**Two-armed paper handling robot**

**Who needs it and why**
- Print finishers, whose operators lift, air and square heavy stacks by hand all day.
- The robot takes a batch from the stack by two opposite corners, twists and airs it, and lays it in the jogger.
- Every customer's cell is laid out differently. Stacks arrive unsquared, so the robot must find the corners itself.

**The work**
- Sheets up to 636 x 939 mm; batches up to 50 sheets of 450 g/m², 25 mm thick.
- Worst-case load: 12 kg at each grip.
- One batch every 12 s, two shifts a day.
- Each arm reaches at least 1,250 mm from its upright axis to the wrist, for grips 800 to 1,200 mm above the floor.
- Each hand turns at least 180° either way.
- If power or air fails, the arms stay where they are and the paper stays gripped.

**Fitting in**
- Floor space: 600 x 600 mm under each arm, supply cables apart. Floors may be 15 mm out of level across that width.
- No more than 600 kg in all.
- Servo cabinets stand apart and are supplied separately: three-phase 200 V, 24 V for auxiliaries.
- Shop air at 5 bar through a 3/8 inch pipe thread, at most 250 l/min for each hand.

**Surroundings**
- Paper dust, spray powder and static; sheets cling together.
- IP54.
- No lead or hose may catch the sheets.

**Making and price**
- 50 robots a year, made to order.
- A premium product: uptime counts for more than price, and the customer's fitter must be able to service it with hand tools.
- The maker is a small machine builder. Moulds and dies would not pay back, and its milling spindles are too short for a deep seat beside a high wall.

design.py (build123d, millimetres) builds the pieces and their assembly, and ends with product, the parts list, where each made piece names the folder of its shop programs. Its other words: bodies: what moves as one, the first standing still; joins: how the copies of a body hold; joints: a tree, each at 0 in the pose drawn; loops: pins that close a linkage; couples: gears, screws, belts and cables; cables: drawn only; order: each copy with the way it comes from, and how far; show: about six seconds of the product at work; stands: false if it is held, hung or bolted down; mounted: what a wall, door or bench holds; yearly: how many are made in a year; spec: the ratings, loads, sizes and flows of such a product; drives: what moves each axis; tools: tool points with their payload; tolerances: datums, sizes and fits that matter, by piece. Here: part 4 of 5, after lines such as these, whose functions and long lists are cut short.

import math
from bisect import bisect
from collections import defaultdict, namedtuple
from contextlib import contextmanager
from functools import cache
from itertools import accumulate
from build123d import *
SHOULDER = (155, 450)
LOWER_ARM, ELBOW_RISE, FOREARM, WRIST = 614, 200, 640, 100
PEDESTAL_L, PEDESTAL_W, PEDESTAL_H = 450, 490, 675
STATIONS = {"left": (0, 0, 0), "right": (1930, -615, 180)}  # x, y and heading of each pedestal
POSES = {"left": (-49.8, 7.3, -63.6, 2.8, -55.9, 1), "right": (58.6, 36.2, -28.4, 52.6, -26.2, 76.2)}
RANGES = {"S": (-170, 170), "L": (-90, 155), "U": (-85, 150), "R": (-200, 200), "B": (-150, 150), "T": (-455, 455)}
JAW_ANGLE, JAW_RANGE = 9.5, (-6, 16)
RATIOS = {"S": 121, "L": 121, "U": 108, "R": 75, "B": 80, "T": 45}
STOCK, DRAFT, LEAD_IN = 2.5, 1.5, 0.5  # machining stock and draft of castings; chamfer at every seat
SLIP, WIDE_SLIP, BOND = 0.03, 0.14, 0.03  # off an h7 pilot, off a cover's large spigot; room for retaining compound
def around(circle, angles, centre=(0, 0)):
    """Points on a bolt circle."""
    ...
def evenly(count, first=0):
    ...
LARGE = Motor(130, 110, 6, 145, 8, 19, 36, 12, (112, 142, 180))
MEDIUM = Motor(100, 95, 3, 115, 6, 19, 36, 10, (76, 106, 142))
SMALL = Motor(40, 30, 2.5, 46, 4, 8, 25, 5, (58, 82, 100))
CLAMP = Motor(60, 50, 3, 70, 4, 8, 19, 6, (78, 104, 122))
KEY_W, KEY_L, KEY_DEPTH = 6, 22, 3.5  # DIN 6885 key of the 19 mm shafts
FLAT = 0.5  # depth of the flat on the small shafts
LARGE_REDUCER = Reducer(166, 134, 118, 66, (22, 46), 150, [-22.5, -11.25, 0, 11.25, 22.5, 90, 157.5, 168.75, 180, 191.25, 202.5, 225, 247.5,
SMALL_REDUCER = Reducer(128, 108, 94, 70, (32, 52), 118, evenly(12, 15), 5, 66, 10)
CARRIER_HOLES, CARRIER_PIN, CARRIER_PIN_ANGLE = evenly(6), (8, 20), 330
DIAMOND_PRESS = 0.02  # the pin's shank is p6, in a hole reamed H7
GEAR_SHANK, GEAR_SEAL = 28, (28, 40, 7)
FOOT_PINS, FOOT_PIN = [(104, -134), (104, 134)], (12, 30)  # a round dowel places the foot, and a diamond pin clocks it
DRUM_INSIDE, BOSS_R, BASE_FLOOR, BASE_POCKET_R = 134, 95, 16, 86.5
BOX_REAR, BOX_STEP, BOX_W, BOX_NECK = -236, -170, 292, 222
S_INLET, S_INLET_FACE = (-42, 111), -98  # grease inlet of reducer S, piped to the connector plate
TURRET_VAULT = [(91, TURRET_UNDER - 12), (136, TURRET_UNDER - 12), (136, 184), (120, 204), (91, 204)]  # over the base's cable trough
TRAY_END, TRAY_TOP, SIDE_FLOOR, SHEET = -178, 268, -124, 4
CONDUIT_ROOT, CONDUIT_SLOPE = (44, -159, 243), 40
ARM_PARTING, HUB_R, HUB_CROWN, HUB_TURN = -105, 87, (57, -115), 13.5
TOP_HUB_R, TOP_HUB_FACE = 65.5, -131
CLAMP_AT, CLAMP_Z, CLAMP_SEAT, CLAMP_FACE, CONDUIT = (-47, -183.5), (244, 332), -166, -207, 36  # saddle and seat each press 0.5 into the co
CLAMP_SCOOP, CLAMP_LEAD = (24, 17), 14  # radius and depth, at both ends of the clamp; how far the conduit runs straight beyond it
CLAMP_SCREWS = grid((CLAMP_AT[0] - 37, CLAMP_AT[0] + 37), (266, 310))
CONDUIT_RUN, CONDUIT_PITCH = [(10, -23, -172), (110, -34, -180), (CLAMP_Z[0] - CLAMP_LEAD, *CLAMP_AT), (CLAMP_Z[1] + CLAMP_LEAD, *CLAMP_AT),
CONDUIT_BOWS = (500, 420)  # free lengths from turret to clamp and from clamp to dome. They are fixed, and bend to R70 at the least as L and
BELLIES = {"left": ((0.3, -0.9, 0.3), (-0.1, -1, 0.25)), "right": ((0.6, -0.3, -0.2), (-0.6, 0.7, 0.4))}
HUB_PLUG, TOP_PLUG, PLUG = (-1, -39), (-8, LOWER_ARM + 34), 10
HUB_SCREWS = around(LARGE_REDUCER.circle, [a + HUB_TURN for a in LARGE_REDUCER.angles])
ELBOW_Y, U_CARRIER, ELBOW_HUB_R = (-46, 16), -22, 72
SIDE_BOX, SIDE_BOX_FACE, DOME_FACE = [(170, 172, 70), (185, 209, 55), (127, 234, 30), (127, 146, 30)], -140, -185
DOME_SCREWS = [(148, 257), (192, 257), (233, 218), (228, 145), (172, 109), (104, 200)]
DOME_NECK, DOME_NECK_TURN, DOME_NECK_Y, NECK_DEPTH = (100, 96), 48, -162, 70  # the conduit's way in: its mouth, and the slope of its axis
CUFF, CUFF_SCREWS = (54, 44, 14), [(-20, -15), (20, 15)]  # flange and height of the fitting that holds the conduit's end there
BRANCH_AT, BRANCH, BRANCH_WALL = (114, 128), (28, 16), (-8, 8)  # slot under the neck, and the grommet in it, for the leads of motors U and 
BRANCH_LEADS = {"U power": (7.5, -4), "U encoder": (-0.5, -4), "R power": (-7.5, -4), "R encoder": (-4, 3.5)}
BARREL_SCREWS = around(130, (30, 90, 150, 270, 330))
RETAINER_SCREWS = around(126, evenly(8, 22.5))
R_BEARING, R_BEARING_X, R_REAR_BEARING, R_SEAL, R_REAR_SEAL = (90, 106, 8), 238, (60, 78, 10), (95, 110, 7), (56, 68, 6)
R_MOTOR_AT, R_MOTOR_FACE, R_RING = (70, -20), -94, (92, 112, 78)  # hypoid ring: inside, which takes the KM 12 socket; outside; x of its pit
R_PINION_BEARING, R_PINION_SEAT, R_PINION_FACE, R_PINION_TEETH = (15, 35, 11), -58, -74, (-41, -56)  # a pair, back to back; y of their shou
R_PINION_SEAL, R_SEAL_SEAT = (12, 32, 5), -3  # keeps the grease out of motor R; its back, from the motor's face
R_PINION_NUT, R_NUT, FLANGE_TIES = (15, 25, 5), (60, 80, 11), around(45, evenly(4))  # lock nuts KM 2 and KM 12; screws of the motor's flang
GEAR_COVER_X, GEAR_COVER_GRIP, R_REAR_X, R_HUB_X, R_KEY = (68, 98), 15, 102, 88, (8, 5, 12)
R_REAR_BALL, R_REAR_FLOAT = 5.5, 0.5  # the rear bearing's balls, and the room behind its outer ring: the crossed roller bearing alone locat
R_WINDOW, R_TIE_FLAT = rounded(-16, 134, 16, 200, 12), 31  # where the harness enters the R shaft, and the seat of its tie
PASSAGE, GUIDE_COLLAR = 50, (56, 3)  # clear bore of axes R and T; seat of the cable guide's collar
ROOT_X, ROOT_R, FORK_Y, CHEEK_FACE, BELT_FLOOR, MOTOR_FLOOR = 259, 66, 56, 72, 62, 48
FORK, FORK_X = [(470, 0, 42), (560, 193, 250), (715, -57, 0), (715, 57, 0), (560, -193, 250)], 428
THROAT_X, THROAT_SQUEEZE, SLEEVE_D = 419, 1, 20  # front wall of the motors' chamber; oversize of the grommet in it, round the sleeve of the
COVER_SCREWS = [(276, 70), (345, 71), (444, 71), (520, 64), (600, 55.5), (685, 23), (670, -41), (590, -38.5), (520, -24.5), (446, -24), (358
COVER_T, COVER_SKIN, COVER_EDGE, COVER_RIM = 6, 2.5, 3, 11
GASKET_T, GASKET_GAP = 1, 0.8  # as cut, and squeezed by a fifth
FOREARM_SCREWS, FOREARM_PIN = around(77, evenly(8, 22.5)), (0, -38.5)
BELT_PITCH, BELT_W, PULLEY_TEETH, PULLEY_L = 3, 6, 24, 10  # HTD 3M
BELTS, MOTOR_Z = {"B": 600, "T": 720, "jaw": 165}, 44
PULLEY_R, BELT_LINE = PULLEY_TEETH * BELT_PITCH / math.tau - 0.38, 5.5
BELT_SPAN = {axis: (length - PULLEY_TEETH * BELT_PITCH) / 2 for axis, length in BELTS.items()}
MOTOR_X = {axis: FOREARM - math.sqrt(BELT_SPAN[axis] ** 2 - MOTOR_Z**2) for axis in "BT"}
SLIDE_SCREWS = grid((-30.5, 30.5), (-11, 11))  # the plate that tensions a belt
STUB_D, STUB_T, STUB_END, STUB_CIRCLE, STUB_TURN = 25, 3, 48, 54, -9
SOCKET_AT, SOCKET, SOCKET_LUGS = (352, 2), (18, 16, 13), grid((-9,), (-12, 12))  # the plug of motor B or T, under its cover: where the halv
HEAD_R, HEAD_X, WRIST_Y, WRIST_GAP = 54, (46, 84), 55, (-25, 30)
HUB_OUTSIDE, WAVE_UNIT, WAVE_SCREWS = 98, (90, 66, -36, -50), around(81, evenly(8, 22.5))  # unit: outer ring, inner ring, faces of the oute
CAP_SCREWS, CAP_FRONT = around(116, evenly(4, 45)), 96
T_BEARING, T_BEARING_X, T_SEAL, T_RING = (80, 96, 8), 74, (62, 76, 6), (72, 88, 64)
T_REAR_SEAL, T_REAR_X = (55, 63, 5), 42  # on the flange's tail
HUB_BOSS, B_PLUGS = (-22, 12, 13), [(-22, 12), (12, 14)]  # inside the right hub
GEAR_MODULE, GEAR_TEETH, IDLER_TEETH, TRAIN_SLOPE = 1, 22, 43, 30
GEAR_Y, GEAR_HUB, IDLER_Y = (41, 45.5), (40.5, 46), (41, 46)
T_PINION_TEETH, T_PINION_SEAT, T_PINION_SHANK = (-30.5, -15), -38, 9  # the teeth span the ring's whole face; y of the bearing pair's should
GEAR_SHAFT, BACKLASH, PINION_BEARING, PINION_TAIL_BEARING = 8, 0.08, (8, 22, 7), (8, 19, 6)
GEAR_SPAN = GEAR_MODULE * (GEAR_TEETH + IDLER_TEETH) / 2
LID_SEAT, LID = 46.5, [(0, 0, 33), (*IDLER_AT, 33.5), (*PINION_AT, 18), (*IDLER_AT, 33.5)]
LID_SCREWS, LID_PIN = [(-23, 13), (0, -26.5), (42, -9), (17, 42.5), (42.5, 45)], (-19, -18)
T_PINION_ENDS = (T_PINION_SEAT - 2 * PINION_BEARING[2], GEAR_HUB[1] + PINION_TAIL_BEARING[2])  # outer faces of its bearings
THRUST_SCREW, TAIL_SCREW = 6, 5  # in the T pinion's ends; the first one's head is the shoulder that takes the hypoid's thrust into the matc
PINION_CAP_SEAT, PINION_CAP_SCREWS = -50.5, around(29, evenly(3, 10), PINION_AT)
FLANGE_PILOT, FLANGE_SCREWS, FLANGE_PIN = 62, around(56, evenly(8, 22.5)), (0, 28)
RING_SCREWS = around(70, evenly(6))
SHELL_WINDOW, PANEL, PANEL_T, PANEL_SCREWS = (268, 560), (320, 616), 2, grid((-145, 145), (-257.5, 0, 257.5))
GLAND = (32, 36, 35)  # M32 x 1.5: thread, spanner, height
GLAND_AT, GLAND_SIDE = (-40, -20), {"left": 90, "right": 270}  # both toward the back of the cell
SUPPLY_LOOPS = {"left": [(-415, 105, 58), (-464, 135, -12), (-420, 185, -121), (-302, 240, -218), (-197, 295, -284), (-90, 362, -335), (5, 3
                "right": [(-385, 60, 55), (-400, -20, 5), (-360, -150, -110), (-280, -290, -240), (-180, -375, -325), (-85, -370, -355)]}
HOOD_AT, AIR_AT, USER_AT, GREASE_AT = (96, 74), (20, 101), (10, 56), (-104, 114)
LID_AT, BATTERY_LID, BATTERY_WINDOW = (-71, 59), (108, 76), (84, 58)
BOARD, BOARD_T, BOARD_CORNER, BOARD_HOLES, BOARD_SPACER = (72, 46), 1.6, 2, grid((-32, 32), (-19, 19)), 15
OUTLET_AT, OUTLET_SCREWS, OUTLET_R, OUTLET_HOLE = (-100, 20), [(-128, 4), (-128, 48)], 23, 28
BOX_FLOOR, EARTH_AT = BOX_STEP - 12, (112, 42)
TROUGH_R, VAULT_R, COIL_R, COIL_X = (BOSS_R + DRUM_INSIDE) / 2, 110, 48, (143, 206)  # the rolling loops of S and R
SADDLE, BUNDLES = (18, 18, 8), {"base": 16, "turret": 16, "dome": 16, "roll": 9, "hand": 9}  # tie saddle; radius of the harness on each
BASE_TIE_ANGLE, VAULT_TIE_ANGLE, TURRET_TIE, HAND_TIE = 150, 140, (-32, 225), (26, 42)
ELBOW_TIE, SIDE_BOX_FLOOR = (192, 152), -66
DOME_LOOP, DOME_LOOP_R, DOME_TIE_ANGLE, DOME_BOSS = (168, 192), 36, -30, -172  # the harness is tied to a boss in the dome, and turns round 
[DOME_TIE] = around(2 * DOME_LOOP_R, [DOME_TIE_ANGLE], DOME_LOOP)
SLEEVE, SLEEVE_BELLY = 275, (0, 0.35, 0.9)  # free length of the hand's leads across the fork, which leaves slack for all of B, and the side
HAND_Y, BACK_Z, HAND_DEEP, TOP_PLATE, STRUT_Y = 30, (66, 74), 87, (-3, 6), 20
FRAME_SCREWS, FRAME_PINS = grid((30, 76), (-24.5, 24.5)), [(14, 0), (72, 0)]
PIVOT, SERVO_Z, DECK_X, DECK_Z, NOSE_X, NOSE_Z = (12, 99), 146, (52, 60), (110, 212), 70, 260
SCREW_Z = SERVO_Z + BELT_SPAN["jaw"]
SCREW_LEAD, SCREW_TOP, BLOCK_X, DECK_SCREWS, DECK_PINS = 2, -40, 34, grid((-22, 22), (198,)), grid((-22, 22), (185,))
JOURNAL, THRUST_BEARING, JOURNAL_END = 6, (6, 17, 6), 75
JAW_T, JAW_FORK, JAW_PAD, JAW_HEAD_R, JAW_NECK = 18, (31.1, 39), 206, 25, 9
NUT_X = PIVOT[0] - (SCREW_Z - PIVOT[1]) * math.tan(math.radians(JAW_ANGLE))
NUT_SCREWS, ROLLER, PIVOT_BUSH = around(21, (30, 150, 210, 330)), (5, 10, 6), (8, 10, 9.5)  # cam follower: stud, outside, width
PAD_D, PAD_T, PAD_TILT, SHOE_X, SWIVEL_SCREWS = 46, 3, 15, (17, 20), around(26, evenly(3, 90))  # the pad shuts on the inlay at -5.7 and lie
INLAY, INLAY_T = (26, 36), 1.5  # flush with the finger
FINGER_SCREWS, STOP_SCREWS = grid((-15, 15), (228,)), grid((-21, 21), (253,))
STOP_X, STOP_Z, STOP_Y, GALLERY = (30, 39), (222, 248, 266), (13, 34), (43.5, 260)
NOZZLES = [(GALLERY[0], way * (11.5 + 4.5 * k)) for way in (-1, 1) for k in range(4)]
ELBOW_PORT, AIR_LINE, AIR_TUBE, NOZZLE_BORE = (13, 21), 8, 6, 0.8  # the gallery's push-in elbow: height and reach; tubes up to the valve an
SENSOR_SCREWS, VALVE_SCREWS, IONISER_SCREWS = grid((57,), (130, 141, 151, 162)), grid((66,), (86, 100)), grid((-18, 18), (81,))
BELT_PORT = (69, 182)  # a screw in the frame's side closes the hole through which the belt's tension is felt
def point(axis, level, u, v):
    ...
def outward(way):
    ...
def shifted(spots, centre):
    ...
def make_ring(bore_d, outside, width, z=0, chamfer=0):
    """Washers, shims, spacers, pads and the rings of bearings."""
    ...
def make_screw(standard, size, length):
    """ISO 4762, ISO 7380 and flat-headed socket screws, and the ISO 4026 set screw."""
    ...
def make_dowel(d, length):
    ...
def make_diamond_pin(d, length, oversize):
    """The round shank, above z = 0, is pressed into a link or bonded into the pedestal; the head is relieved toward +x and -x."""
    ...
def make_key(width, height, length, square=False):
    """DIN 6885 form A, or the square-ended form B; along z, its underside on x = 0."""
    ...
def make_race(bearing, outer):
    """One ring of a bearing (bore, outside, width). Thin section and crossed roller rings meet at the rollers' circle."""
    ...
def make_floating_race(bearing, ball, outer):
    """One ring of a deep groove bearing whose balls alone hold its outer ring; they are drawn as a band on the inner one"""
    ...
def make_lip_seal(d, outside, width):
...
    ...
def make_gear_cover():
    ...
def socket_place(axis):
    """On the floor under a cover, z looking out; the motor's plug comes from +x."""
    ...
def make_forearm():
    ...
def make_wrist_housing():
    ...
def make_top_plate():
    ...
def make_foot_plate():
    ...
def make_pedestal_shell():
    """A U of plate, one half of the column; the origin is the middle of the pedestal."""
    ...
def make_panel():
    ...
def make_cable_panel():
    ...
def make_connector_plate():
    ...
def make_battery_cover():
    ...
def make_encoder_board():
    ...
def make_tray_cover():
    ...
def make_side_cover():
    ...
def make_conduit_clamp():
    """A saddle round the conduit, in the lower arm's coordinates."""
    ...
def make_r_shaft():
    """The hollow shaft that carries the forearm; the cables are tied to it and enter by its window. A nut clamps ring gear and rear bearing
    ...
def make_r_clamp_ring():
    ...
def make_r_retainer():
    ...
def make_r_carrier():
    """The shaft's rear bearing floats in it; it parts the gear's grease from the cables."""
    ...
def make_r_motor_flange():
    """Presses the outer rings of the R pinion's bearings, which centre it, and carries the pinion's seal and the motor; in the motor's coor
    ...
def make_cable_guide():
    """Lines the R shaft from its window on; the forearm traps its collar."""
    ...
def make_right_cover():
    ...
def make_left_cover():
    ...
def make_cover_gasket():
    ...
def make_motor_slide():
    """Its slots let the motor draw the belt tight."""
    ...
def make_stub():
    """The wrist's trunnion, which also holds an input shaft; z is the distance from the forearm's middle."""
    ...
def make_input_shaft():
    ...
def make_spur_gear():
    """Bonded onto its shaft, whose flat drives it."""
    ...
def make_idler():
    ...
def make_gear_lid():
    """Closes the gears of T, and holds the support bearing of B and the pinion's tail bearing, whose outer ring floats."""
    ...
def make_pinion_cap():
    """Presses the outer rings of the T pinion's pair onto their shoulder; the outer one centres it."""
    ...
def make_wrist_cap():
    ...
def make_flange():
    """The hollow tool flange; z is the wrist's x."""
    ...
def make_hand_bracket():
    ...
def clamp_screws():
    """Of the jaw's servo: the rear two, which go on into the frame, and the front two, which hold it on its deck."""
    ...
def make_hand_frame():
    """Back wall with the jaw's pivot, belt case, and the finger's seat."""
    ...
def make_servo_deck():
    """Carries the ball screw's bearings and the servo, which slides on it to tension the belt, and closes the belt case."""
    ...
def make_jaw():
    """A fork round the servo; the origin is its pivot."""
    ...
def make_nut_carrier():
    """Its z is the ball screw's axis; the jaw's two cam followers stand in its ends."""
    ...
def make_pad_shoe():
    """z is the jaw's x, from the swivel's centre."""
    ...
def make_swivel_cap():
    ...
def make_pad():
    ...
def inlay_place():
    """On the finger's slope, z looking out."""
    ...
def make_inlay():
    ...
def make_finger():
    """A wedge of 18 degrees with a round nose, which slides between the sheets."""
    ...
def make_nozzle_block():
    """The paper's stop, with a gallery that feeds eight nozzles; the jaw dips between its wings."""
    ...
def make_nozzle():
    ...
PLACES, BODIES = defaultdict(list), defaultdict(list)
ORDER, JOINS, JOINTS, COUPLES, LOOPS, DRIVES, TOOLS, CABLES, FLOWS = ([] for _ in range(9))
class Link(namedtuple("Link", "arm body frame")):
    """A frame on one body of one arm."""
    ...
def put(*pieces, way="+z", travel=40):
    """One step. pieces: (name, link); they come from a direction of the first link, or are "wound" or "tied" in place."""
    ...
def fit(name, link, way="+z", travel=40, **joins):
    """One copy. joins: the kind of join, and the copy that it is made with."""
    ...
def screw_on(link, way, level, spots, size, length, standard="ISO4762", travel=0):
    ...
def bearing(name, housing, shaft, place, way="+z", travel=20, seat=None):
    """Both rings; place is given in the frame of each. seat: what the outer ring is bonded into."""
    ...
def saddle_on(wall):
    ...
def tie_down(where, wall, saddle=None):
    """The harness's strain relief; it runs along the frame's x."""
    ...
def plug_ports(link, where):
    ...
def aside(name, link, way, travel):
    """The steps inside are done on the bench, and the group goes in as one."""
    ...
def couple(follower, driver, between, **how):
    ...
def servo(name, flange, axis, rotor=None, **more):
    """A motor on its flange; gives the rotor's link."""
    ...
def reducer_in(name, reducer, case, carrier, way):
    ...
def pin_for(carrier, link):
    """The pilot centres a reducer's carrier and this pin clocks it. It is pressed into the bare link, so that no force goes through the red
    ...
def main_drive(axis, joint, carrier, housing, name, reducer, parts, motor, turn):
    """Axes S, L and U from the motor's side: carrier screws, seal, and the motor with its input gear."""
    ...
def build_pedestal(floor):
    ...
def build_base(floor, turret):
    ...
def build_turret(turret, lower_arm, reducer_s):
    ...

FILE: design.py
def build_lower_arm(lower_arm, elbow):
    fit("Lower arm", lower_arm, "-y", 60)
    screw_on(lower_arm, "-y", ARM_PARTING, HUB_SCREWS, 8, 60)
    put(*[("Grease plug", lower_arm.on("-y", face + 1, spot)) for spot, face in ((HUB_PLUG, HUB_CROWN[1]), (TOP_PLUG, TOP_HUB_FACE))], travel=12)
    for place in u_buffers():
        fit("Bumper", lower_arm * place, travel=12)
    fit("Conduit clamp", lower_arm, "-y", 50, clamp=fit("Conduit", lower_arm, "-y"))
    screw_on(lower_arm, "-y", CLAMP_SEAT - 16, CLAMP_SCREWS, 5, 25)
    case, carrier = lower_arm.on("+y", U_CARRIER, (0, LOWER_ARM)), elbow.on("+y", U_CARRIER)
    reducer_u = reducer_in("Small reducer", SMALL_REDUCER, case, carrier, "+z")
    screw_on(case, "+z", -SMALL_REDUCER.flange[0], around(SMALL_REDUCER.circle, SMALL_REDUCER.angles), SMALL_REDUCER.screw, 30, travel=65)
    with aside("elbow", elbow, "+y", 30):
        housing = fit("Elbow housing", elbow)
        pin_for(carrier, housing)
    main_drive("U", elbow, carrier, housing, "Small reducer", SMALL_REDUCER, reducer_u, MEDIUM, 0)
    plug_ports(elbow, "elbow")


def build_roll(elbow, forearm):
    """Axis R."""
    barrel = elbow * Pos(0, 0, ELBOW_RISE)
    fixed, turning = barrel.on("+x", 0), forearm.on("+x", 0)
    flat = turning.on("+y", R_TIE_FLAT, (0, COIL_X[0]))
    with aside("R shaft", turning, "+z", 200):
        shaft = fit("R shaft", turning)
        bearing("R bearing", fixed, turning, Pos(0, 0, R_BEARING_X), "-z", 180)
        fit("R clamp ring", turning, "-z", 180)
        saddle = saddle_on(flat)
        fit("Cable guide", turning, travel=60)
        fit("Dowel 5x16", turning * Pos(*FOREARM_PIN, ROOT_X - 6), travel=12, press=shaft)
    with aside("R retainer", fixed, "+z", 40):
        retainer = fit("R retainer", fixed)
        fit("R seal", fixed * Pos(0, 0, ROOT_X - 2 - R_SEAL[2]), travel=12, press=retainer)
    screw_on(fixed, "+z", ROOT_X - 7.5, RETAINER_SCREWS, 5, 10, travel=20)
    fit("Forearm", forearm, "+x", 20)
    screw_on(turning, "-z", R_BEARING_X - 6, FOREARM_SCREWS, 6, 40, travel=210)
    fit("Window trim", turning, "-x", 15, glue=shaft)
    tie_down("roll", flat, saddle)
    tie_down("roll", elbow.on("-y", SIDE_BOX_FLOOR, ELBOW_TIE, 90))
    bearing("R rear bearing", fixed, turning, Pos(0, 0, R_REAR_X), "-z", 60)
    fit("R carrier", fixed, "-z", 60)
    key = fit("R key", turning * Pos(R_REAR_BEARING[0] / 2 - 2.5, 0, R_HUB_X + 1.5))
    ORDER[-1] = {"put": [key], "path": [turning.way(2.8, 0, 0), turning.way(0, 0, -40)]}
    ring = fit("R ring gear", turning, "-z")
    fit("R lock nut", turning.on("-z", R_HUB_X), travel=25)
    with aside("gear cover", barrel, "-x", 40):
        cover = fit("Gear cover", barrel)
        fit("R rear seal", fixed.on("-z", GEAR_COVER_X[0] + 1.5 + R_REAR_SEAL[2]), "-z", press=cover)
        plug_ports(barrel, "gear cover")
    screw_on(barrel, "-x", GEAR_COVER_X[1] - GEAR_COVER_GRIP, BARREL_SCREWS, 5, 30)
    flange = barrel.on("-y", R_MOTOR_FACE, R_MOTOR_AT, 180)
    rotor, shoulder, width = flange.joint("R rotor"), R_MOTOR_FACE - R_PINION_SEAT, R_PINION_BEARING[2]
    with aside("R pinion", rotor, "+z", 45):
        pinion = fit("R pinion", rotor)
        for k in range(2):
            bearing("R pinion bearing", flange, rotor, Pos(0, 0, shoulder + k * width), travel=30)
        fit("Pinion nut", rotor * Pos(0, 0, shoulder + 2 * width), travel=10)
    with aside("R motor flange", flange, "+z", 20):
        fit("R pinion seal", flange * Pos(0, 0, R_SEAL_SEAT - R_PINION_SEAL[2]), "-z", 20, press=fit("R motor flange", flange))
    ORDER[-1] = {"put": ORDER[-1]["put"], "path": [flange.way(0, 0, 19), barrel.way(-60, 0, 0)]}  # in beside the side box, then over the pinion's end
    screw_on(flange, "+z", -5, FLANGE_TIES, 4, 25, travel=34)
    servo("Small motor", flange, "R", rotor)
    screw_on(flange, "+z", SMALL.flange, motor_holes(SMALL), SMALL.screw, 12, travel=110)
    couple(rotor, forearm, [pinion, ring], ratio=RATIOS["R"], unit=True)
    fit("Branch grommet", elbow * branch_place(), "-y", 20)
    with aside("dome", elbow, "-y", 20):
        fit("Elbow dome", elbow)
        tie_down("dome", elbow.on("+y", DOME_BOSS, DOME_TIE, -90 - DOME_TIE_ANGLE))
    screw_on(elbow, "-y", SIDE_BOX_FACE - 10, DOME_SCREWS, 5, 16, travel=40)
    fit("Conduit cuff", elbow * neck_place(), travel=12)
    screw_on(elbow * neck_place(), "+z", 5, CUFF_SCREWS, 4, 12)


def pulley_on(shaft, on, name="Pulley", d=SMALL.shaft):
    """Bonded on a copy and set-screwed; the frame's origin is the pulley's boss."""
    pulley = fit(name, shaft, travel=17, glue=on)
    screw_on(shaft, "+x", d / 2 - FLAT + 5, [(0, BELT_LINE)], 3, 5, "ISO4026", 12)
    return pulley

def build_wrist(forearm, wrist, flange):
    fork, fixed, turning = forearm * Pos(FOREARM, 0, 0), wrist.on("+x", 0), flange.on("+x", -WRIST)
    right, left = fork.on("-y", 0, turn=STUB_TURN), fork.on("+y", 0, turn=-STUB_TURN)
    train = wrist.on("+y", 0, turn=-TRAIN_SLOPE)
    inputs = {"B": right.joint("B input"), "T": train.joint("T input")}
    idler = (train * Pos(GEAR_SPAN, 0, 0)).joint("T idler")
    pinion = (train * Pos(2 * GEAR_SPAN, 0, 0) * Rot(0, 0, 180 / GEAR_TEETH)).joint("T pinion")
    with aside("wrist", fork, "+x", 120):
        housing = fit("Wrist housing", wrist)
        fit("T rear seal", fixed.on("-z", T_REAR_X + T_REAR_SEAL[2]), "-z", 45, press=housing)
        plug_ports(wrist, "wrist")
        screw_on(wrist, "+y", WRIST_GAP[0], B_PLUGS, 6, 6, "ISO4026", 12)
        with aside("T pinion", pinion, "-z", 110):
            hypoid = fit("T pinion", pinion)
            for k in (1, 2):
                bearing("Pinion bearing", train * Pos(2 * GEAR_SPAN, 0, 0), pinion, Pos(0, 0, T_PINION_SEAT - k * PINION_BEARING[2]), "-z")
            fit("Pinion thrust screw", pinion.on("-z", T_PINION_ENDS[0]), travel=10)
        fit("Pinion cap", wrist, "-y", 10)
        screw_on(wrist, "-y", 1.8 - WRIST_Y, PINION_CAP_SCREWS, 3, 8, "ISO7380")
        output = fit("Spur gear", pinion, travel=15, glue=hypoid)
        bearing("Pinion tail bearing", train * Pos(2 * GEAR_SPAN, 0, 0), pinion, Pos(0, 0, GEAR_HUB[1]))
        fit("Pinion screw", pinion.on("+z", T_PINION_ENDS[1]), travel=10)
        fit("Dowel 6x20", train * Pos(GEAR_SPAN, 0, GEAR_Y[0] - 8), travel=20, press=housing)
        fit("Dowel 4x10", wrist.on("+y", LID_SEAT - 5, LID_PIN), travel=10, press=housing)
        fit("Idler spacer", train * Pos(GEAR_SPAN, 0, GEAR_HUB[0]), travel=15)
        with aside("idler", idler, "+z", 15):
            wheel = fit("Idler", idler)
            bearing("Bearing 686", idler, train * Pos(GEAR_SPAN, 0, 0), Pos(0, 0, IDLER_Y[0]), seat=wheel)
        fit("Idler spacer", train * Pos(GEAR_SPAN, 0, IDLER_Y[1]), travel=10)
        lid = fit("Gear lid", wrist, "+y", 10)
        screw_on(wrist, "+y", WRIST_Y - 3.5, LID_SCREWS, 3, 10)
        bearing("Bearing 6805", train, left, Pos(0, 0, STUB_END), seat=lid)
        with aside("flange", turning, "+z", 60):
            fit("Flange bush", turning, "-z", 12, glue=fit("Flange", turning))
            bearing("T bearing", fixed, turning, Pos(0, 0, T_BEARING_X), "-z", 45)
            ring = fit("T ring gear", turning, "-z")
            screw_on(turning, "+z", T_BEARING_X + T_BEARING[2] - 0.2, RING_SCREWS, 3, 12, travel=35)
        with aside("wrist cap", wrist, "+x", 25):
            cap = fit("Wrist cap", wrist)
            fit("T seal", fixed * Pos(0, 0, CAP_FRONT - T_SEAL[2]), travel=10, press=cap)
        screw_on(wrist, "+x", CAP_FRONT - 5.5, CAP_SCREWS, 5, 16)
        wave = put(("Wave output", wrist.on("-y", 0)), ("Wave flexspline", right), ("Wave generator", inputs["B"]))
        screw_on(wrist, "-y", WAVE_UNIT[3], WAVE_SCREWS, 3, 20)
    couple(inputs["B"], wrist, [wave[2], wave[0]], ratio=RATIOS["B"] + 1, unit=True)
    couple(pinion, flange, [hypoid, ring], ratio=RATIOS["T"], unit=True)
    couple(idler, pinion, [wheel, output], ratio=-GEAR_TEETH / IDLER_TEETH)
    for axis, side, way, inward, sign in (("B", right, "-y", "+y", -1), ("T", left, "+y", "-y", 1)):
        shaft = inputs[axis]
        with aside(f"{axis} stub", side, "+z", 40):
            fit("Stub", side)
            bearing("Bearing 688", side, shaft, Pos(0, 0, STUB_END + 1), "-z")
            bearing("Bearing 688", side, shaft, Pos(0, 0, BELT_FLOOR + STUB_T - 5))
            spindle = fit("Input shaft", shaft, "-z")
            driven = pulley_on(shaft * Pos(0, 0, BELT_FLOOR + STUB_T), spindle, "Input pulley")
            if axis == "T":
                couple(shaft, idler, [fit("Spur gear", shaft, "-z", 12, glue=spindle), wheel], ratio=-IDLER_TEETH / GEAR_TEETH)
        screw_on(side, "+z", BELT_FLOOR + STUB_T, around(STUB_CIRCLE, evenly(6)), 4, 16 if axis == "B" else 8)
        at = (MOTOR_X[axis], MOTOR_Z)
        mount = forearm.on(inward, sign * MOTOR_FLOOR, at, 0 if axis == "B" else 180)
        with aside(f"{axis} motor", forearm, way, 130):
            rotor, motor_shaft = servo("Small motor", mount, axis, **({"with": wrist.body} if axis == "T" else {}))
            fit("Motor slide", mount * Pos(0, 0, -SHEET), "-z", 30)
            screw_on(mount, "+z", SMALL.flange, motor_holes(SMALL), SMALL.screw, 10)
            driving = pulley_on(rotor.on("-z", MOTOR_FLOOR - BELT_FLOOR - STUB_T), motor_shaft)
        slope = math.degrees(math.asin(MOTOR_Z / BELT_SPAN[axis]))
        belt = fit(f"{axis} belt", forearm.on(way, sign * (BELT_FLOOR + STUB_T + BELT_LINE), at, sign * slope), "wound")
        screw_on(forearm, way, sign * (MOTOR_FLOOR + SHEET), shifted(SLIDE_SCREWS, at), 4, 10, travel=35)
        couple(rotor, shaft, [driving, driven], belt=belt)
        socket = forearm * socket_place(axis)
        fit("Motor socket", socket, travel=30)
        screw_on(socket, "+z", 2, SOCKET_LUGS, 3, 10, travel=30)
        plug = fit("Motor plug", socket)
        ORDER[-1] = {"put": [plug], "path": [socket.way(9, 0, 0), socket.way(0, 0, 30)]}
    for name, way, sign in (("Right cover", "-y", -1), ("Left cover", "+y", 1)):
        fit("Cover gasket", forearm.on("-y", sign * CHEEK_FACE + (GASKET_T if sign > 0 else 0)), "+z" if sign < 0 else "-z", 10)
        fit(name, forearm, way, 10)
        screw_on(forearm, way, sign * (CHEEK_FACE + GASKET_GAP + COVER_T - COVER_SKIN), COVER_SCREWS, 4, 10, "ISO7380")
    fit("Throat grommet", forearm.on("+x", 0), travel=25, glue=f"Forearm-{len(PLACES['Forearm'])}")
    fit("R end cap", forearm.on("+x", 0), "-z", 15, press=f"R shaft-{len(PLACES['R shaft'])}")


def build_hand(hand):
    jaw = (hand * Pos(PIVOT[0], 0, PIVOT[1])).joint("jaw", "-y", JAW_ANGLE, JAW_RANGE)
    column = hand.on("+x", 0, (0, SCREW_Z))
    screw = column.joint("ball screw")
    travel = [PIVOT[0] - (SCREW_Z - PIVOT[1]) * math.tan(math.radians(end)) - NUT_X for end in JAW_RANGE[::-1]]
    nut = (column * Pos(0, 0, NUT_X)).joint("ball nut", span=travel, kind="slide")
    eye = jaw.on("+x", 0, (0, JAW_PAD))
    shoe = eye.joint("pad", span=(-PAD_TILT, PAD_TILT), kind="ball", holds_by="load")
    fit("Dowel 4x10", hand.on("+x", -5, FLANGE_PIN), travel=10, press=f"Flange-{len(PLACES['Flange'])}")
    bracket = fit("Hand bracket", hand, "+x", 10)
    screw_on(hand, "+x", TOP_PLATE[1], FLANGE_SCREWS, 4, 12, travel=90)
    tie_down("hand", hand.on("+x", TOP_PLATE[1], HAND_TIE, 45))
    fit("Dowel 5x12", hand.on("+z", BACK_Z[0] + 2, FRAME_PINS[0]), travel=15, press=bracket)
    with aside("clamp", hand, "+z", 20):
        frame = fit("Hand frame", hand)
        for way in ("+y", "-y"):
            fit("Pivot bush", hand.on(way, sum(outward(way)) * HAND_Y, PIVOT), travel=12, press=frame)
        JOINS.extend([pin, frame, "press"] for pin in put(*[("Dowel 4x10", hand.on("-x", DECK_X[1] + 5, spot)) for spot in DECK_PINS], travel=12))
        with aside("clamp drive", hand, "-x", 30):
            fit("Servo deck", hand)
            bearing("Thrust bearing", column, screw, Pos(0, 0, BLOCK_X), "-z")
            fit("Screw spacer", screw * Pos(0, 0, BLOCK_X + THRUST_BEARING[2]), travel=25)
            bearing("Thrust bearing", column, screw, Pos(0, 0, DECK_X[1] - THRUST_BEARING[2]))
            with aside("ball screw", column, "-z", 45):
                spindle, ball_nut = put(("Ball screw", screw), ("Ball nut", nut))
                fit("Nut carrier", nut, travel=80)
                screw_on(nut, "-z", -11, NUT_SCREWS, 3, 10)
                fit("Stop washer", screw * Pos(0, 0, SCREW_TOP - 1), "-z", 5)
                screw_on(screw, "-z", SCREW_TOP - 1, [(0, 0)], 4, 8, "ISO7380")
            driven = pulley_on(screw * Pos(0, 0, DECK_X[1]), spindle, "Screw pulley", JOURNAL)
            fit("Screw nut", screw * Pos(0, 0, DECK_X[1] + PULLEY_L), travel=8)
            rotor, motor_shaft = servo("Clamp motor", hand.on("-x", DECK_X[0], (0, SERVO_Z), 90), "jaw")
            screw_on(hand, "-x", DECK_X[0] - CLAMP.flange, clamp_screws()[1], 4, 12)
            driving = pulley_on(rotor.on("-z", DECK_X[0] - DECK_X[1]), motor_shaft)
            belt = fit("Jaw belt", hand.on("+x", DECK_X[1] + BELT_LINE, (0, SERVO_Z), 90), "wound")
        screw_on(hand, "-x", DECK_X[0] - CLAMP.flange, clamp_screws()[0], 4, 25)
        screw_on(hand, "-x", DECK_X[0], DECK_SCREWS, 4, 16)
        screw_on(hand, "-y", -HAND_Y, [BELT_PORT], 5, 8, "ISO7380")
        with aside("finger", hand, "-x", 8):
            finger = fit("Finger", hand)
            fit("Inlay", hand * inlay_place(), travel=5, glue=finger)
        screw_on(hand, "+x", HAND_DEEP - 9, FINGER_SCREWS, 5, 16, travel=25)
        with aside("nozzles", hand, "+z", 25):
            block = fit("Nozzle block", hand)
            JOINS.extend([nozzle, block, "glue"] for nozzle in put(*[("Nozzle", hand.on("+z", STOP_Z[2], spot)) for spot in NOZZLES], travel=6))
            fit("Push-in elbow", hand.on("+y", STOP_Y[1], GALLERY, 180), travel=6)
            screw_on(hand, "-y", -STOP_Y[1], [GALLERY], 6, 6, "ISO4026")
        screw_on(hand, "+x", HAND_DEEP - 9, STOP_SCREWS, 4, 40, travel=50)
        with aside("jaw", jaw, "-x", 130):
            fit("Jaw", jaw)
            put(("Swivel outer ring", eye), ("Swivel inner ring", shoe), way="-z", travel=15)
            fit("Swivel cap", eye, "-z", 10)
            screw_on(eye, "-z", -JAW_T / 2 - 2, SWIVEL_SCREWS, 3, 8, "ISO7380")
            plate = fit("Pad shoe", shoe, travel=15)
            screw_on(shoe, "-z", -4, [(0, 0)], 5, 8, "ISO7380", 18)
            fit("Pad", shoe * Pos(0, 0, SHOE_X[1]), travel=5, glue=plate)
        fit("Jaw pin", jaw.on("-y", 0), travel=85)
        for way, sign in (("+y", 1), ("-y", -1)):
            fit("Washer M5", jaw.on(way, sign * JAW_FORK[1]), travel=5)
            screw_on(jaw, way, sign * (JAW_FORK[1] + 1), [(0, 0)], 5, 10, "ISO7380")
            stud = nut.on(way.replace("y", "x"), sign * (JAW_FORK[0] - 0.4))
            put(("Roller stud", stud), ("Roller", stud.joint(f"roller {way}") * Pos(0, 0, 1.25)), travel=20)
    LOOPS.append({"between": [jaw.body, nut.body], "type": "slot", "at": nut.spot(sum(JAW_FORK) / 2, 0, 0), "axis": jaw.way("+y"), "along": jaw.way("+z")})
    screw_on(hand, "-z", BACK_Z[0], FRAME_SCREWS, 5, 16)
    for name, way, level, spots, length in (("3D sensor", "+y", HAND_Y + 42, SENSOR_SCREWS, 50), ("Air valve", "+y", HAND_Y + 20, VALVE_SCREWS, 25), ("Ioniser", "-x", TOP_PLATE[0] - 14, IONISER_SCREWS, 20)):
        fit(name, hand, way, 10)
        screw_on(hand, way, level, spots, 3, length)
    couple(screw, nut, [spindle, ball_nut], ratio=-360 / SCREW_LEAD, unit=True)
    couple(rotor, screw, [driving, driven], belt=belt)
    FLOWS.append({"of": "air", "bar": 5, "in": hand.spot(GALLERY[0], STOP_Y[1] - 5, GALLERY[1]), "out": hand.spot(*NOZZLES[0], STOP_Z[2]), "bore": 0.7})
    TOOLS.append({"on": finger, "at": (hand * inlay_place()).spot(0, 0, INLAY_T), "payload_kg": 12})


# ---- Cables. A route is a list of (body, point, direction); without a direction it runs from the point before toward the next.
LEADS = {"air": AIR_LINE, "jaw power": 4.5, "jaw encoder": 4, "hand signals": 4.5, "B power": 4.5, "B encoder": 4, "T power": 4.5, "T encoder": 4,
         "R power": 4.5, "R encoder": 4, "U power": 7, "U encoder": 4, "S encoder": 4, "L encoder": 4, "S power": 7, "L power": 7}
LAY = [(0, 0), *around(12.7, evenly(7)), *around(24.2, evenly(8, 22.5))]  # each lead's place in the harness


def via(link, *stations):
    """Stations are a point, or a point and a direction."""
    return [(link.body, Vector(link.spot(*s[:3])), Vector(link.way(*s[3:])) if s[3:] else None) for s in stations]


def directed(route):
    spots = [spot for _, spot, _ in route]
    bisector = lambda a, p, b: sum(((q - r).normalized() for q, r in ((p, a), (b, p)) if q != r), Vector())
    return [(body, spot, (way or bisector(a, spot, b)).normalized()) for (body, spot, way), a, b in zip(route, spots[:1] + spots, spots[1:] + spots[-1:])]


def strand(route, place):
    """A lead's own line beside a route's middle, without twist."""
    across, line = Vector(0, 0, 1), []
    for body, spot, way in directed(route):
        across = (across - way * across.dot(way)).normalized()
        line.append((body, spot + across * place[0] + way.cross(across) * place[1], way))
    return line


def cable(d, route, finish="black rubber"):
    CABLES.append({"d": d, "finish": finish, "through": [[body, list(spot), list(way)] for body, spot, way in directed(route)]})


def arch(start, end):
    """The free curve from one station to the next."""
    (_, p, u), (_, q, v) = start, end
    return Edge.make_bezier(p, p + u * (0.36 * (q - p).length), q - v * (0.36 * (q - p).length), q)


def length_of(route):
    return sum(arch(a, b).length for a, b in zip(route, route[1:]))


def bow(start, end, length, side):
    """The crown of a free span, which swings out to one side until the span has its length; it moves with the span's end."""
    taut, low, high = arch(start, end), 0, length / 2
    while high - low > 0.1:
        crown = (end[0], taut @ 0.5 + Vector(side).normalized() * (low + high) / 2, taut % 0.5)
        low, high = ((low + high) / 2, high) if length_of([start, crown, end]) < length else (low, (low + high) / 2)
    return [crown]


def sweep_of(first, last, pitch=30):
    count = math.ceil(abs(last - first) / pitch)
    return [(k / count, first + (last - first) * k / count) for k in range(count + 1)]


def outlet(turret, aside, outside):
    """A lead's way through the cable outlet, beside its middle and toward the outside of its bend."""
    x, y, z = OUTLET_AT[0] + aside, OUTLET_AT[1], TRAY_TOP + SHEET + 1
    bend = [(x, *around(2 * (OUTLET_R + outside), [a], (y + OUTLET_R, z))[0], 0, *around(2, [a - 90])[0]) for a in (180, 135, 90)]
    return via(turret, (x, y - outside, z - 8, 0, 0, 1), *bend, (x, y + 34, z + OUTLET_R + outside, 0, 1, 0))


def hand_hole(forearm, axis, end, higher):
    """A lead's way out of the motors' chamber, and round into the back of a socket (end -1) or of its plug (end 1)."""
    length, _, height = SOCKET
    bend, socket = 17, forearm * socket_place(axis)
    return via(socket, (end * (length + bend), higher, height / 2 - bend, 0, 0, 1), (end * length, higher, height / 2, -end, 0, 0))


def lay_cables(floor, turret, lower_arm, elbow, forearm, wrist, hand):
    s, _, _, r, _, _ = POSES[floor.arm]
    low, high = BASE_FLOOR + SADDLE[2] + BUNDLES["base"], TURRET_VAULT[-1][1] - SADDLE[2] - BUNDLES["turret"]
    bight, ring = 55 + s / 2, lambda angle, z, r=TROUGH_R: (*around(2 * r, [angle])[0], z)
    slope, neck = (math.cos(math.radians(CONDUIT_SLOPE)), 0, math.sin(math.radians(CONDUIT_SLOPE))), elbow * neck_place()
    conduit = via(lower_arm, *[(*plane.origin, *plane.z_dir) for z, _, _ in CONDUIT_RUN for plane in [min(conduit_ribs(), key=lambda p: abs(p.origin.Z - z))]])
    root, mouth, inside = via(turret, (*CONDUIT_ROOT, *slope)), via(neck, (0, 0, CUFF[2], 0, 0, -1)), via(neck, (0, 0, 18 - NECK_DEPTH, 0, 0, -1))
    below, above = CONDUIT_BOWS[0] - length_of(conduit[:3]) - CLAMP_LEAD, CONDUIT_BOWS[1] - length_of(conduit[3:]) - CLAMP_LEAD
    lower_bow = root + bow(root[0], conduit[0], below, lower_arm.way(*BELLIES[floor.arm][0]))
    upper_bow = bow(conduit[-1], mouth[0], above, lower_arm.way(*BELLIES[floor.arm][1])) + mouth
    in_base = (via(floor, (-170, 37, 68), (-128, 30, 53), *[(*ring(a, low), *around(2, [a - 90])[0], 0) for _, a in sweep_of(BASE_TIE_ANGLE, bight)], ring(bight - 25, low + 20), ring(bight - 35, (low + high) / 2))
               + via(turret, ring(bight - s - 25, high - 22, 112), *[(*ring(a, high, VAULT_R), *around(2, [a + 90])[0], 0) for _, a in sweep_of(bight - s, VAULT_TIE_ANGLE)], (-103, 34, 183)))
    to_outlet = in_base + via(turret, (-102, 6, 218, 0, 0, 1))
    to_elbow = in_base + via(turret, (-103, 5, 205), (-101, -21, 232), (-102, -80, 238), (-94, -128, 242), (TURRET_TIE[0], SIDE_FLOOR - SADDLE[2] - BUNDLES["turret"], TURRET_TIE[1], 1, 0, 0), (20, CONDUIT_ROOT[1], 223.5)) + lower_bow + conduit + upper_bow + inside
    on_loop = lambda a, y: (*point("y", y, *around(2 * DOME_LOOP_R, [a], DOME_LOOP)[0]), *point("y", 0.15, *around(2, [a + 90])[0]))
    to_elbow += via(elbow, (160, -156, 149), *[on_loop(a, DOME_BOSS + SADDLE[2] + BUNDLES["dome"] + 22 * t) for t, a in sweep_of(DOME_TIE_ANGLE, 170, 50)])  # it lies still, and lets the dome be lifted off
    (rear, front), turn = COIL_X, 215 - r / 2
    coil = lambda x, angle: (x, *around(2 * COIL_R, [180 - angle])[0])
    roll_loop = (via(elbow * Pos(0, 0, ELBOW_RISE), *[coil(front, a) for _, a in sweep_of(45, turn)], coil(front - 9, turn + 27), coil((rear + front) / 2, turn + 38))
                 + via(forearm, coil(rear + 9, turn + r + 27), *[coil(rear, a) for _, a in sweep_of(turn + r, 90)], coil(rear, 60)))
    tied = (ELBOW_TIE[0], SIDE_BOX_FLOOR - SADDLE[2] - BUNDLES["roll"], ELBOW_TIE[1], 0, 0, 1)
    to_forearm = (to_elbow + via(elbow, (134, -108, 164), (162, -92, 130), tied, (197, -72, 186), (200, -50, 211)) + roll_loop
                  + via(forearm, (145, -42, 21), (153, -39, 3), (169, -22, -1), (188, -5, 0), (207, 0, 0, 1, 0, 0), (ROOT_X, 0, 0, 1, 0, 0)))
    [throat], [tail] = via(forearm, (FORK_X, 0, 0, 1, 0, 0)), via(wrist, (T_REAR_X, 0, 0, 1, 0, 0))
    fork = [throat, (forearm.body, *bow(throat, tail, SLEEVE, forearm.way(*SLEEVE_BELLY))[0][1:]), tail] + via(hand, (-10, 0, 0, 1, 0, 0))
    to_hand = to_forearm + fork + via(hand, (20, 5, 14), (TOP_PLATE[1] + SADDLE[2] + BUNDLES["hand"], *HAND_TIE, 0, 1, 1))
    branch = {lead: via(elbow * branch_place(), *[(*spot, z, 0, 0, 1) for z in (BRANCH_WALL[0] - 8, BRANCH_WALL[1] + 3)]) for lead, spot in BRANCH_LEADS.items()}
    ends = {
        "air": (to_hand, via(hand, (12, 40, 62), (16, 42, 80), (40, 41, 85, 1, 0, 0))),
        "jaw power": (to_hand, via(hand, (16, 42, 68), (-14, 42, 94), (-17, 26, 112), (-15, 10, 113.4, 0, -1, 0))),
        "jaw encoder": (to_hand, via(hand, (8, 44, 70), (-20, 38, 100), (-54, 24, 111), (-61, 10, 113.4, 0, -1, 0))),
        "hand signals": (to_hand, via(hand, (44, 50, 72), (62, 58, 114, 0, 0, 1))),
        "B power": (to_forearm, via(forearm, (292, -9, -2, 1, 0, 0)) + hand_hole(forearm, "B", -1, -3.5)),
        "B encoder": (to_forearm, via(forearm, (292, -9, 6, 1, 0, 0)) + hand_hole(forearm, "B", -1, 3.5)),
        "T power": (to_forearm, via(forearm, (360, 10, -2, 1, 0, 0)) + hand_hole(forearm, "T", -1, -3.5)),
        "T encoder": (to_forearm, via(forearm, (360, 10, 6, 1, 0, 0)) + hand_hole(forearm, "T", -1, 3.5)),
        "R power": (to_elbow, branch["R power"] + via(elbow, (84, -128, 102), (56, -138, 118), (47, R_MOTOR_FACE - 50, ELBOW_RISE + R_MOTOR_AT[1] - 7.2, 0, 0, 1))),
        "R encoder": (to_elbow, branch["R encoder"] + via(elbow, (80, -135, 98), (50, -154, 112), (47, R_MOTOR_FACE - 91, ELBOW_RISE + R_MOTOR_AT[1] - 7.2, 0, 0, 1))),
        "U power": (to_elbow, branch["U power"] + via(elbow, (92, -112, 98), (80, -76, 108), (78, -44, 120), (80, 22, 112), (64, 62, 58), (57, 75, 14, 0, 0, -1))),
        "U encoder": (to_elbow, branch["U encoder"] + via(elbow, (86, -112, 104), (73, -76, 114), (71, -44, 122), (73, 24, 112), (58, 74, 56), (46, 124, 34), (43, 136, 9, 0, 0, -1))),
        "S power": (to_outlet, outlet(turret, 4, 3) + via(turret, (-76, 82, 296), (-20, 70, 314), (0, 58, 284, 0, 0, -1))),
        "S encoder": (to_outlet, outlet(turret, 3, -4) + via(turret, (-86, 78, 303), (-48, 62, 324), (-9, 43, 335, 1, 0, 0))),
        "L power": (to_outlet, outlet(turret, -4, 3) + via(turret, (-84, 98, 296), (-4, 124, 296), (58, 128, 334), (82, 116, 396), (83, 114.5, 436, 0, 0, 1))),
        "L encoder": (to_outlet, outlet(turret, -3, -4) + via(turret, (-88, 102, 290), (-10, 131, 292), (62, 135, 332), (98, 164, 384), (112, 180, 441, 0, 0, 1))),
    }
    for (lead, d), place in zip(LEADS.items(), LAY):
        spot = AIR_AT if lead == "air" else shifted([place], LID_AT if "encoder" in lead else HOOD_AT)[0]
        start = via(floor, (BOX_REAR + (11 if "encoder" in lead else 5), *spot, 1, 0, 0))
        trunk, end = ends[lead]
        cable(d, start + strand(trunk, place) + end)
    for axis, way in (("B", 1), ("T", -1)):  # the motors' own leads, which are put on at the bench and go in ahead of them
        x = MOTOR_X[axis] + way * 22.6
        cable(LEADS[f"{axis} power"], via(forearm, (x, way * 2, MOTOR_Z - 7.2, 0, 0, -1), (x - way * 6, -way * 12, 8)) + hand_hole(forearm, axis, 1, -3.5))
        cable(LEADS[f"{axis} encoder"], via(forearm, (x, way * 38, MOTOR_Z, 0, -way, 0), (x + way * 2, way * 16, 28), (x - way * 8, -way * 6, 15)) + hand_hole(forearm, axis, 1, 3.5))
    cable(AIR_TUBE, via(hand, (40, 41, 99, -1, 0, 0), (16, 52, 96), (-4, 50, 82), (-10, 26, 74, 0, -1, 0)))  # air, valve to ioniser
    cable(AIR_TUBE, via(hand, (-10, 26, 86, 0, 1, 0), (-2, 46, 102), (32, 47, 130), (38, 47, 185), (GALLERY[0], STOP_Y[1] + ELBOW_PORT[0], GALLERY[1] - ELBOW_PORT[1], 0, 0, 1)))  # air, ioniser to nozzles
    cable(3, via(hand, (76, 64, 114, 0, 0, -1), (76, 63, 102), (76, 50, 93, 0, -1, 0)))  # sensor's hub to valve
    cable(3, via(hand, (50, 68, 114, 0, 0, -1), (30, 62, 86), (-6, 46, 79), (-10, 26, 80, 0, -1, 0)))  # sensor's hub to ioniser
    cable(8, via(floor, (BOX_REAR + 5, HOOD_AT[0], HOOD_AT[1] - 24, 1, 0, 0), (-183, 20, 42), (BOX_REAR + 11, LID_AT[0] + 24, LID_AT[1] - 10, -1, 0, 0)))  # socket to encoder board
    cable(3.6, via(floor, (BOX_REAR + 5, HOOD_AT[0] + 10, HOOD_AT[1] + 24, 1, 0, 0), (BOX_FLOOR - 4, EARTH_AT[0], EARTH_AT[1] + 18.3, 0, 0, -1)), "#9bbf30 plastic")  # earth, 2.5 mm2
    cable(CONDUIT - 3, lower_bow + conduit[:1], "#3c3d3f plastic")  # the conduit is one length; the ends of its bows are drawn as cables
    cable(CONDUIT - 3, conduit[-1:] + upper_bow + via(neck, (0, 0, 0, 0, 0, -1)), "#3c3d3f plastic")
    cable(SLEEVE_D, via(forearm, (THROAT_X - 5, 0, 0, 1, 0, 0)) + fork)  # the loose sleeve of the hand's leads
    cable(6, via(floor, (BOX_REAR + 7, *GREASE_AT, 1, 0, 0), (-186, -92, 113), (-160, -56, 112), (S_INLET_FACE - 18, *S_INLET, 1, 0, 0)), "white plastic")  # grease to reducer S
    gland = via(floor * Rot(0, 0, GLAND_SIDE[floor.arm]), (PEDESTAL_W / 2 + PANEL_T + GLAND[2], GLAND_AT[0], GLAND_AT[1] - PEDESTAL_H / 2, -1, 0, 0))
    cable(17, via(floor, (BOX_REAR - SHEET - 80, *HOOD_AT, -1, 0, 0), *SUPPLY_LOOPS[floor.arm]) + gland)


def build_arm(arm):
    x, y, heading = STATIONS[arm]
    links = [Link(arm, "floor", Location((x, y, PEDESTAL_H), (0, 0, heading)))]
    offsets = [(0, 0, 0), (SHOULDER[0], 0, SHOULDER[1]), (0, 0, LOWER_ARM), (0, 0, ELBOW_RISE), (FOREARM, 0, 0), (WRIST, 0, 0)]
    for axis, offset, way, angle in zip(RANGES, offsets, ("+z", "+y", "-y", "+x", "-y", "+x"), POSES[arm]):
        links.append((links[-1] * Pos(*offset)).joint(axis, way, angle, RANGES[axis]))
    floor, turret, lower_arm, elbow, forearm, wrist, flange = links
    build_pedestal(floor)
    build_turret(turret, lower_arm, build_base(floor, turret))
    build_lower_arm(lower_arm, elbow)
    build_roll(elbow, forearm)
    build_wrist(forearm, wrist, flange)
    build_hand(flange)
    lay_cables(*links)


for station in STATIONS:
    build_arm(station)


if __name__ == "__main__":
    foot_plate = make_foot_plate()
    jack_nut = make_lock_nut(16, 24, 8)
    pedestal_shell = make_pedestal_shell()
    top_plate = make_top_plate()
    panel = make_panel()
    cable_panel = make_cable_panel()
    cable_gland = make_cable_gland()
    gland_nut = make_lock_nut(GLAND[0], 41, 7)
    base = make_base()
    large_reducer_case = make_reducer_case(LARGE_REDUCER)
    large_reducer_carrier = make_reducer_carrier(LARGE_REDUCER)
    large_reducer_o_ring = make_o_ring(LARGE_REDUCER)
    tie_saddle = make_tie_saddle()
    base_tie = make_cable_tie("base")
    toothed_washer = make_ring(4.3, 8, 0.5)
    earth_terminal = make_earth_terminal()
    push_in_stud = make_push_in_stud()
    connector_plate = make_connector_plate()
    air_inlet = make_fitting("air")
    lock_nut = make_lock_nut(20, 24, 4)
    user_socket = make_fitting("socket")
    grease_inlet = make_fitting("grease")
    blanking_plug = make_fitting("plug")
    main_socket = make_main_socket()
    battery_cover = make_battery_cover()
    standoff = make_ring(3, 4.2, BOARD_SPACER)
    encoder_board = make_encoder_board()
    main_plug = make_main_plug()
    turret = make_turret()
    turret_hub = make_turret_hub()
    input_seal = make_lip_seal(*GEAR_SEAL)
    medium_motor_stator = make_stator(MEDIUM)
    medium_motor_rotor = make_rotor(MEDIUM)
    medium_motor_brake = make_brake(MEDIUM)
    medium_motor_encoder = make_encoder(MEDIUM)
    motor_key = make_key(KEY_W, KEY_W, KEY_L)
    large_reducer_input_gear = make_input_gear(LARGE_REDUCER)
    large_motor_stator = make_stator(LARGE)
    large_motor_rotor = make_rotor(LARGE)
    large_motor_brake = make_brake(LARGE)
    large_motor_encoder = make_encoder(LARGE)
    bumper = make_bumper()
    tray_cover = make_tray_cover()
    cable_outlet = make_outlet()
    turret_tie = make_cable_tie("turret")
    conduit_grommet = make_conduit_grommet()
    side_cover = make_side_cover()
    lower_arm = make_lower_arm()
    grease_plug = make_grease_plug()

    conduit = make_conduit()
    conduit_clamp = make_conduit_clamp()
    small_reducer_case = make_reducer_case(SMALL_REDUCER)
    small_reducer_carrier = make_reducer_carrier(SMALL_REDUCER)
    small_reducer_o_ring = make_o_ring(SMALL_REDUCER)
    elbow_housing = make_elbow_housing()
    small_reducer_input_gear = make_input_gear(SMALL_REDUCER)
    r_shaft = make_r_shaft()
    r_bearing_outer_ring = make_race(R_BEARING, True)
    r_bearing_inner_ring = make_race(R_BEARING, False)
    cable_guide = make_cable_guide()
    r_retainer = make_r_retainer()
    r_seal = make_lip_seal(*R_SEAL)
    forearm = make_forearm()
    r_clamp_ring = make_r_clamp_ring()
    window_trim = make_window_trim()
    drum_seal = make_drum_seal()
    r_end_cap = make_r_end_cap()
    throat_grommet = make_ring(SLEEVE_D, PASSAGE + THROAT_SQUEEZE, FORK_X - THROAT_X, THROAT_X, LEAD_IN)
    roll_tie = make_cable_tie("roll")
    r_carrier = make_r_carrier()
    r_rear_bearing_outer_ring = make_floating_race(R_REAR_BEARING, R_REAR_BALL, True)
    r_rear_bearing_inner_ring = make_floating_race(R_REAR_BEARING, R_REAR_BALL, False)
    r_key = make_key(*R_KEY, square=True)
    r_ring_gear = make_r_ring_gear()
    r_lock_nut = make_slotted_nut(*R_NUT)
    gear_cover = make_gear_cover()
    r_rear_seal = make_lip_seal(*R_REAR_SEAL)
    small_motor_stator = make_stator(SMALL)
    small_motor_rotor = make_rotor(SMALL)
    small_motor_brake = make_brake(SMALL)
    small_motor_encoder = make_encoder(SMALL)
    r_pinion = make_r_pinion()
    r_pinion_bearing_outer_ring = make_race(R_PINION_BEARING, True)
    r_pinion_bearing_inner_ring = make_race(R_PINION_BEARING, False)
    pinion_nut = make_slotted_nut(*R_PINION_NUT)
    r_motor_flange = make_r_motor_flange()
    r_pinion_seal = make_lip_seal(*R_PINION_SEAL)
    branch_grommet = make_branch_grommet()
    elbow_dome = make_elbow_dome()
    dome_tie = make_cable_tie("dome")
    conduit_cuff = make_conduit_cuff()
    wrist_housing = make_wrist_housing()
    t_rear_seal = make_lip_seal(*T_REAR_SEAL)
    t_pinion = make_t_pinion()
    pinion_bearing_outer_ring = make_race(PINION_BEARING, True)
    pinion_bearing_inner_ring = make_race(PINION_BEARING, False)
    pinion_cap = make_pinion_cap()
    spur_gear = make_spur_gear()
    pinion_tail_bearing_outer_ring = make_race(PINION_TAIL_BEARING, True)
    pinion_tail_bearing_inner_ring = make_race(PINION_TAIL_BEARING, False)
    pinion_thrust_screw = make_screw("low head", THRUST_SCREW, 8)
    pinion_screw = make_screw("low head", TAIL_SCREW, 8)
    idler_spacer = make_ring(6.05, 8, IDLER_Y[0] - GEAR_HUB[0])
    idler = make_idler()
    bearing_686_outer_ring = make_race((6, 13, 5), True)
    bearing_686_inner_ring = make_race((6, 13, 5), False)
    gear_lid = make_gear_lid()
    bearing_6805_outer_ring = make_race((25, 37, 7), True)
    bearing_6805_inner_ring = make_race((25, 37, 7), False)
    flange = make_flange()
    flange_bush = make_flange_bush()
    t_bearing_outer_ring = make_race(T_BEARING, True)
    t_bearing_inner_ring = make_race(T_BEARING, False)
    t_ring_gear = make_t_ring_gear()
    wrist_cap = make_wrist_cap()
    t_seal = make_lip_seal(*T_SEAL)
    wave_output = make_wave_output()
    wave_flexspline = make_wave_flexspline()
    wave_generator = make_wave_generator()
    stub = make_stub()
    bearing_688_outer_ring = make_race((8, 16, 5), True)
    bearing_688_inner_ring = make_race((8, 16, 5), False)
    input_shaft = make_input_shaft()
    input_pulley = make_pulley(SMALL.shaft, driven=True)
    pulley = make_pulley(SMALL.shaft)
    motor_slide = make_motor_slide()
    b_belt = make_belt("B")
    t_belt = make_belt("T")
    motor_socket = make_motor_socket()
    motor_lead_plug = make_motor_plug()
    cover_gasket = make_cover_gasket()
    right_cover = make_right_cover()
    left_cover = make_left_cover()
    hand_bracket = make_hand_bracket()
    hand_tie = make_cable_tie("hand")
    hand_frame = make_hand_frame()
    pivot_bush = make_pivot_bush()
    servo_deck = make_servo_deck()
    thrust_bearing_outer_ring = make_race(THRUST_BEARING, True)
    thrust_bearing_inner_ring = make_race(THRUST_BEARING, False)
    screw_spacer = make_ring(JOURNAL + 0.05, 9, DECK_X[1] - BLOCK_X - 2 * THRUST_BEARING[2])
    ball_screw = make_ball_screw()
    ball_nut = make_ball_nut()
    nut_carrier = make_nut_carrier()
    stop_washer = make_ring(4.3, 12, 1)
    screw_pulley = make_pulley(JOURNAL, driven=True)
    screw_nut = make_lock_nut(JOURNAL, 10, 3)
    clamp_motor_stator = make_stator(CLAMP)
    clamp_motor_rotor = make_rotor(CLAMP)
    clamp_motor_brake = make_brake(CLAMP)
    clamp_motor_encoder = make_encoder(CLAMP)
    jaw_belt = make_belt("jaw")
    finger = make_finger()
    inlay = make_inlay()
    nozzle_block = make_nozzle_block()
    nozzle = make_nozzle()
    push_in_elbow = make_push_in_elbow()
    jaw = make_jaw()
    swivel_outer_ring = make_swivel(True)
    swivel_inner_ring = make_swivel(False)
    swivel_cap = make_swivel_cap()
    pad_shoe = make_pad_shoe()
    jaw_pad = make_pad()
    jaw_pin = make_jaw_pin()
    roller_stud = make_roller_stud()
    roller = make_ring(7.03, *ROLLER[1:], chamfer=0.2)
    sensor = make_sensor()
    air_valve = make_valve()
    ioniser = make_ioniser()
    button_screw_m3x8 = make_screw("ISO7380", 3, 8)
    button_screw_m4x8 = make_screw("ISO7380", 4, 8)
    button_screw_m4x10 = make_screw("ISO7380", 4, 10)
    button_screw_m5x8 = make_screw("ISO7380", 5, 8)
    button_screw_m5x10 = make_screw("ISO7380", 5, 10)
    dowel_4x10 = make_dowel(4, 10)
    dowel_5x12 = make_dowel(5, 12)
    dowel_5x16 = make_dowel(5, 16)
    dowel_6x20 = make_dowel(6, 20)
    dowel_8x20 = make_dowel(*CARRIER_PIN)
    dowel_12x30 = make_dowel(12, 30)
    diamond_pin = make_diamond_pin(*CARRIER_PIN, DIAMOND_PRESS)
    foot_diamond_pin = make_diamond_pin(*FOOT_PIN, -BOND)
    screw_m3x10 = make_screw("ISO4762", 3, 10)
    screw_m3x12 = make_screw("ISO4762", 3, 12)
    screw_m3x20 = make_screw("ISO4762", 3, 20)
    screw_m3x25 = make_screw("ISO4762", 3, 25)
    screw_m3x50 = make_screw("ISO4762", 3, 50)
    screw_m4x6 = make_screw("ISO4762", 4, 6)
    screw_m4x8 = make_screw("ISO4762", 4, 8)
    screw_m4x10 = make_screw("ISO4762", 4, 10)
    screw_m4x12 = make_screw("ISO4762", 4, 12)
    screw_m4x16 = make_screw("ISO4762", 4, 16)
    screw_m4x25 = make_screw("ISO4762", 4, 25)
    screw_m4x40 = make_screw("ISO4762", 4, 40)
    screw_m5x10 = make_screw("ISO4762", 5, 10)
    screw_m5x12 = make_screw("ISO4762", 5, 12)
    screw_m5x16 = make_screw("ISO4762", 5, 16)
    screw_m5x25 = make_screw("ISO4762", 5, 25)
    screw_m5x30 = make_screw("ISO4762", 5, 30)
    screw_m6x20 = make_screw("ISO4762", 6, 20)
    screw_m6x40 = make_screw("ISO4762", 6, 40)
    screw_m6x70 = make_screw("ISO4762", 6, 70)
    screw_m8x25 = make_screw("ISO4762", 8, 25)
    screw_m8x35 = make_screw("ISO4762", 8, 35)
    screw_m8x60 = make_screw("ISO4762", 8, 60)
    screw_m10x35 = make_screw("ISO4762", 10, 35)
    screw_m14x30 = make_screw("ISO4762", 14, 30)
    screw_m16x45 = make_screw("ISO4762", 16, 45)
    set_screw_m3x5 = make_screw("ISO4026", 3, 5)
    set_screw_m6x6 = make_screw("ISO4026", 6, 6)
    set_screw_m10x10 = make_screw("ISO4026", 10, 10)
    washer_m5 = make_ring(5.3, 10, 1)
    washer_m10 = make_ring(10.5, 20, 2)
    washer_m16 = make_ring(17, 30, 3)

    assembly = Compound(children=[
        *[place * foot_plate for place in PLACES["Foot plate"]],  # Foot plate
        *[place * jack_nut for place in PLACES["Jack nut"]],  # Jack nut
        *[place * pedestal_shell for place in PLACES["Pedestal shell"]],  # Pedestal shell
        *[place * top_plate for place in PLACES["Top plate"]],  # Top plate
        *[place * panel for place in PLACES["Panel"]],  # Panel
        *[place * cable_panel for place in PLACES["Cable panel"]],  # Cable panel
        *[place * cable_gland for place in PLACES["Cable gland"]],  # Cable gland
        *[place * gland_nut for place in PLACES["Gland nut"]],  # Gland nut
        *[place * base for place in PLACES["Base"]],  # Base
        *[place * large_reducer_case for place in PLACES["Large reducer case"]],  # Large reducer case
        *[place * large_reducer_carrier for place in PLACES["Large reducer carrier"]],  # Large reducer carrier
        *[place * large_reducer_o_ring for place in PLACES["Large reducer O-ring"]],  # Large reducer O-ring
        *[place * tie_saddle for place in PLACES["Tie saddle"]],  # Tie saddle
        *[place * base_tie for place in PLACES["Base tie"]],  # Base tie
        *[place * toothed_washer for place in PLACES["Toothed washer"]],  # Toothed washer
        *[place * earth_terminal for place in PLACES["Earth terminal"]],  # Earth terminal
        *[place * push_in_stud for place in PLACES["Push-in stud"]],  # Push-in stud
        *[place * connector_plate for place in PLACES["Connector plate"]],  # Connector plate
        *[place * air_inlet for place in PLACES["Air inlet"]],  # Air inlet
        *[place * lock_nut for place in PLACES["Lock nut"]],  # Lock nut
        *[place * user_socket for place in PLACES["User socket"]],  # User socket
        *[place * grease_inlet for place in PLACES["Grease inlet"]],  # Grease inlet
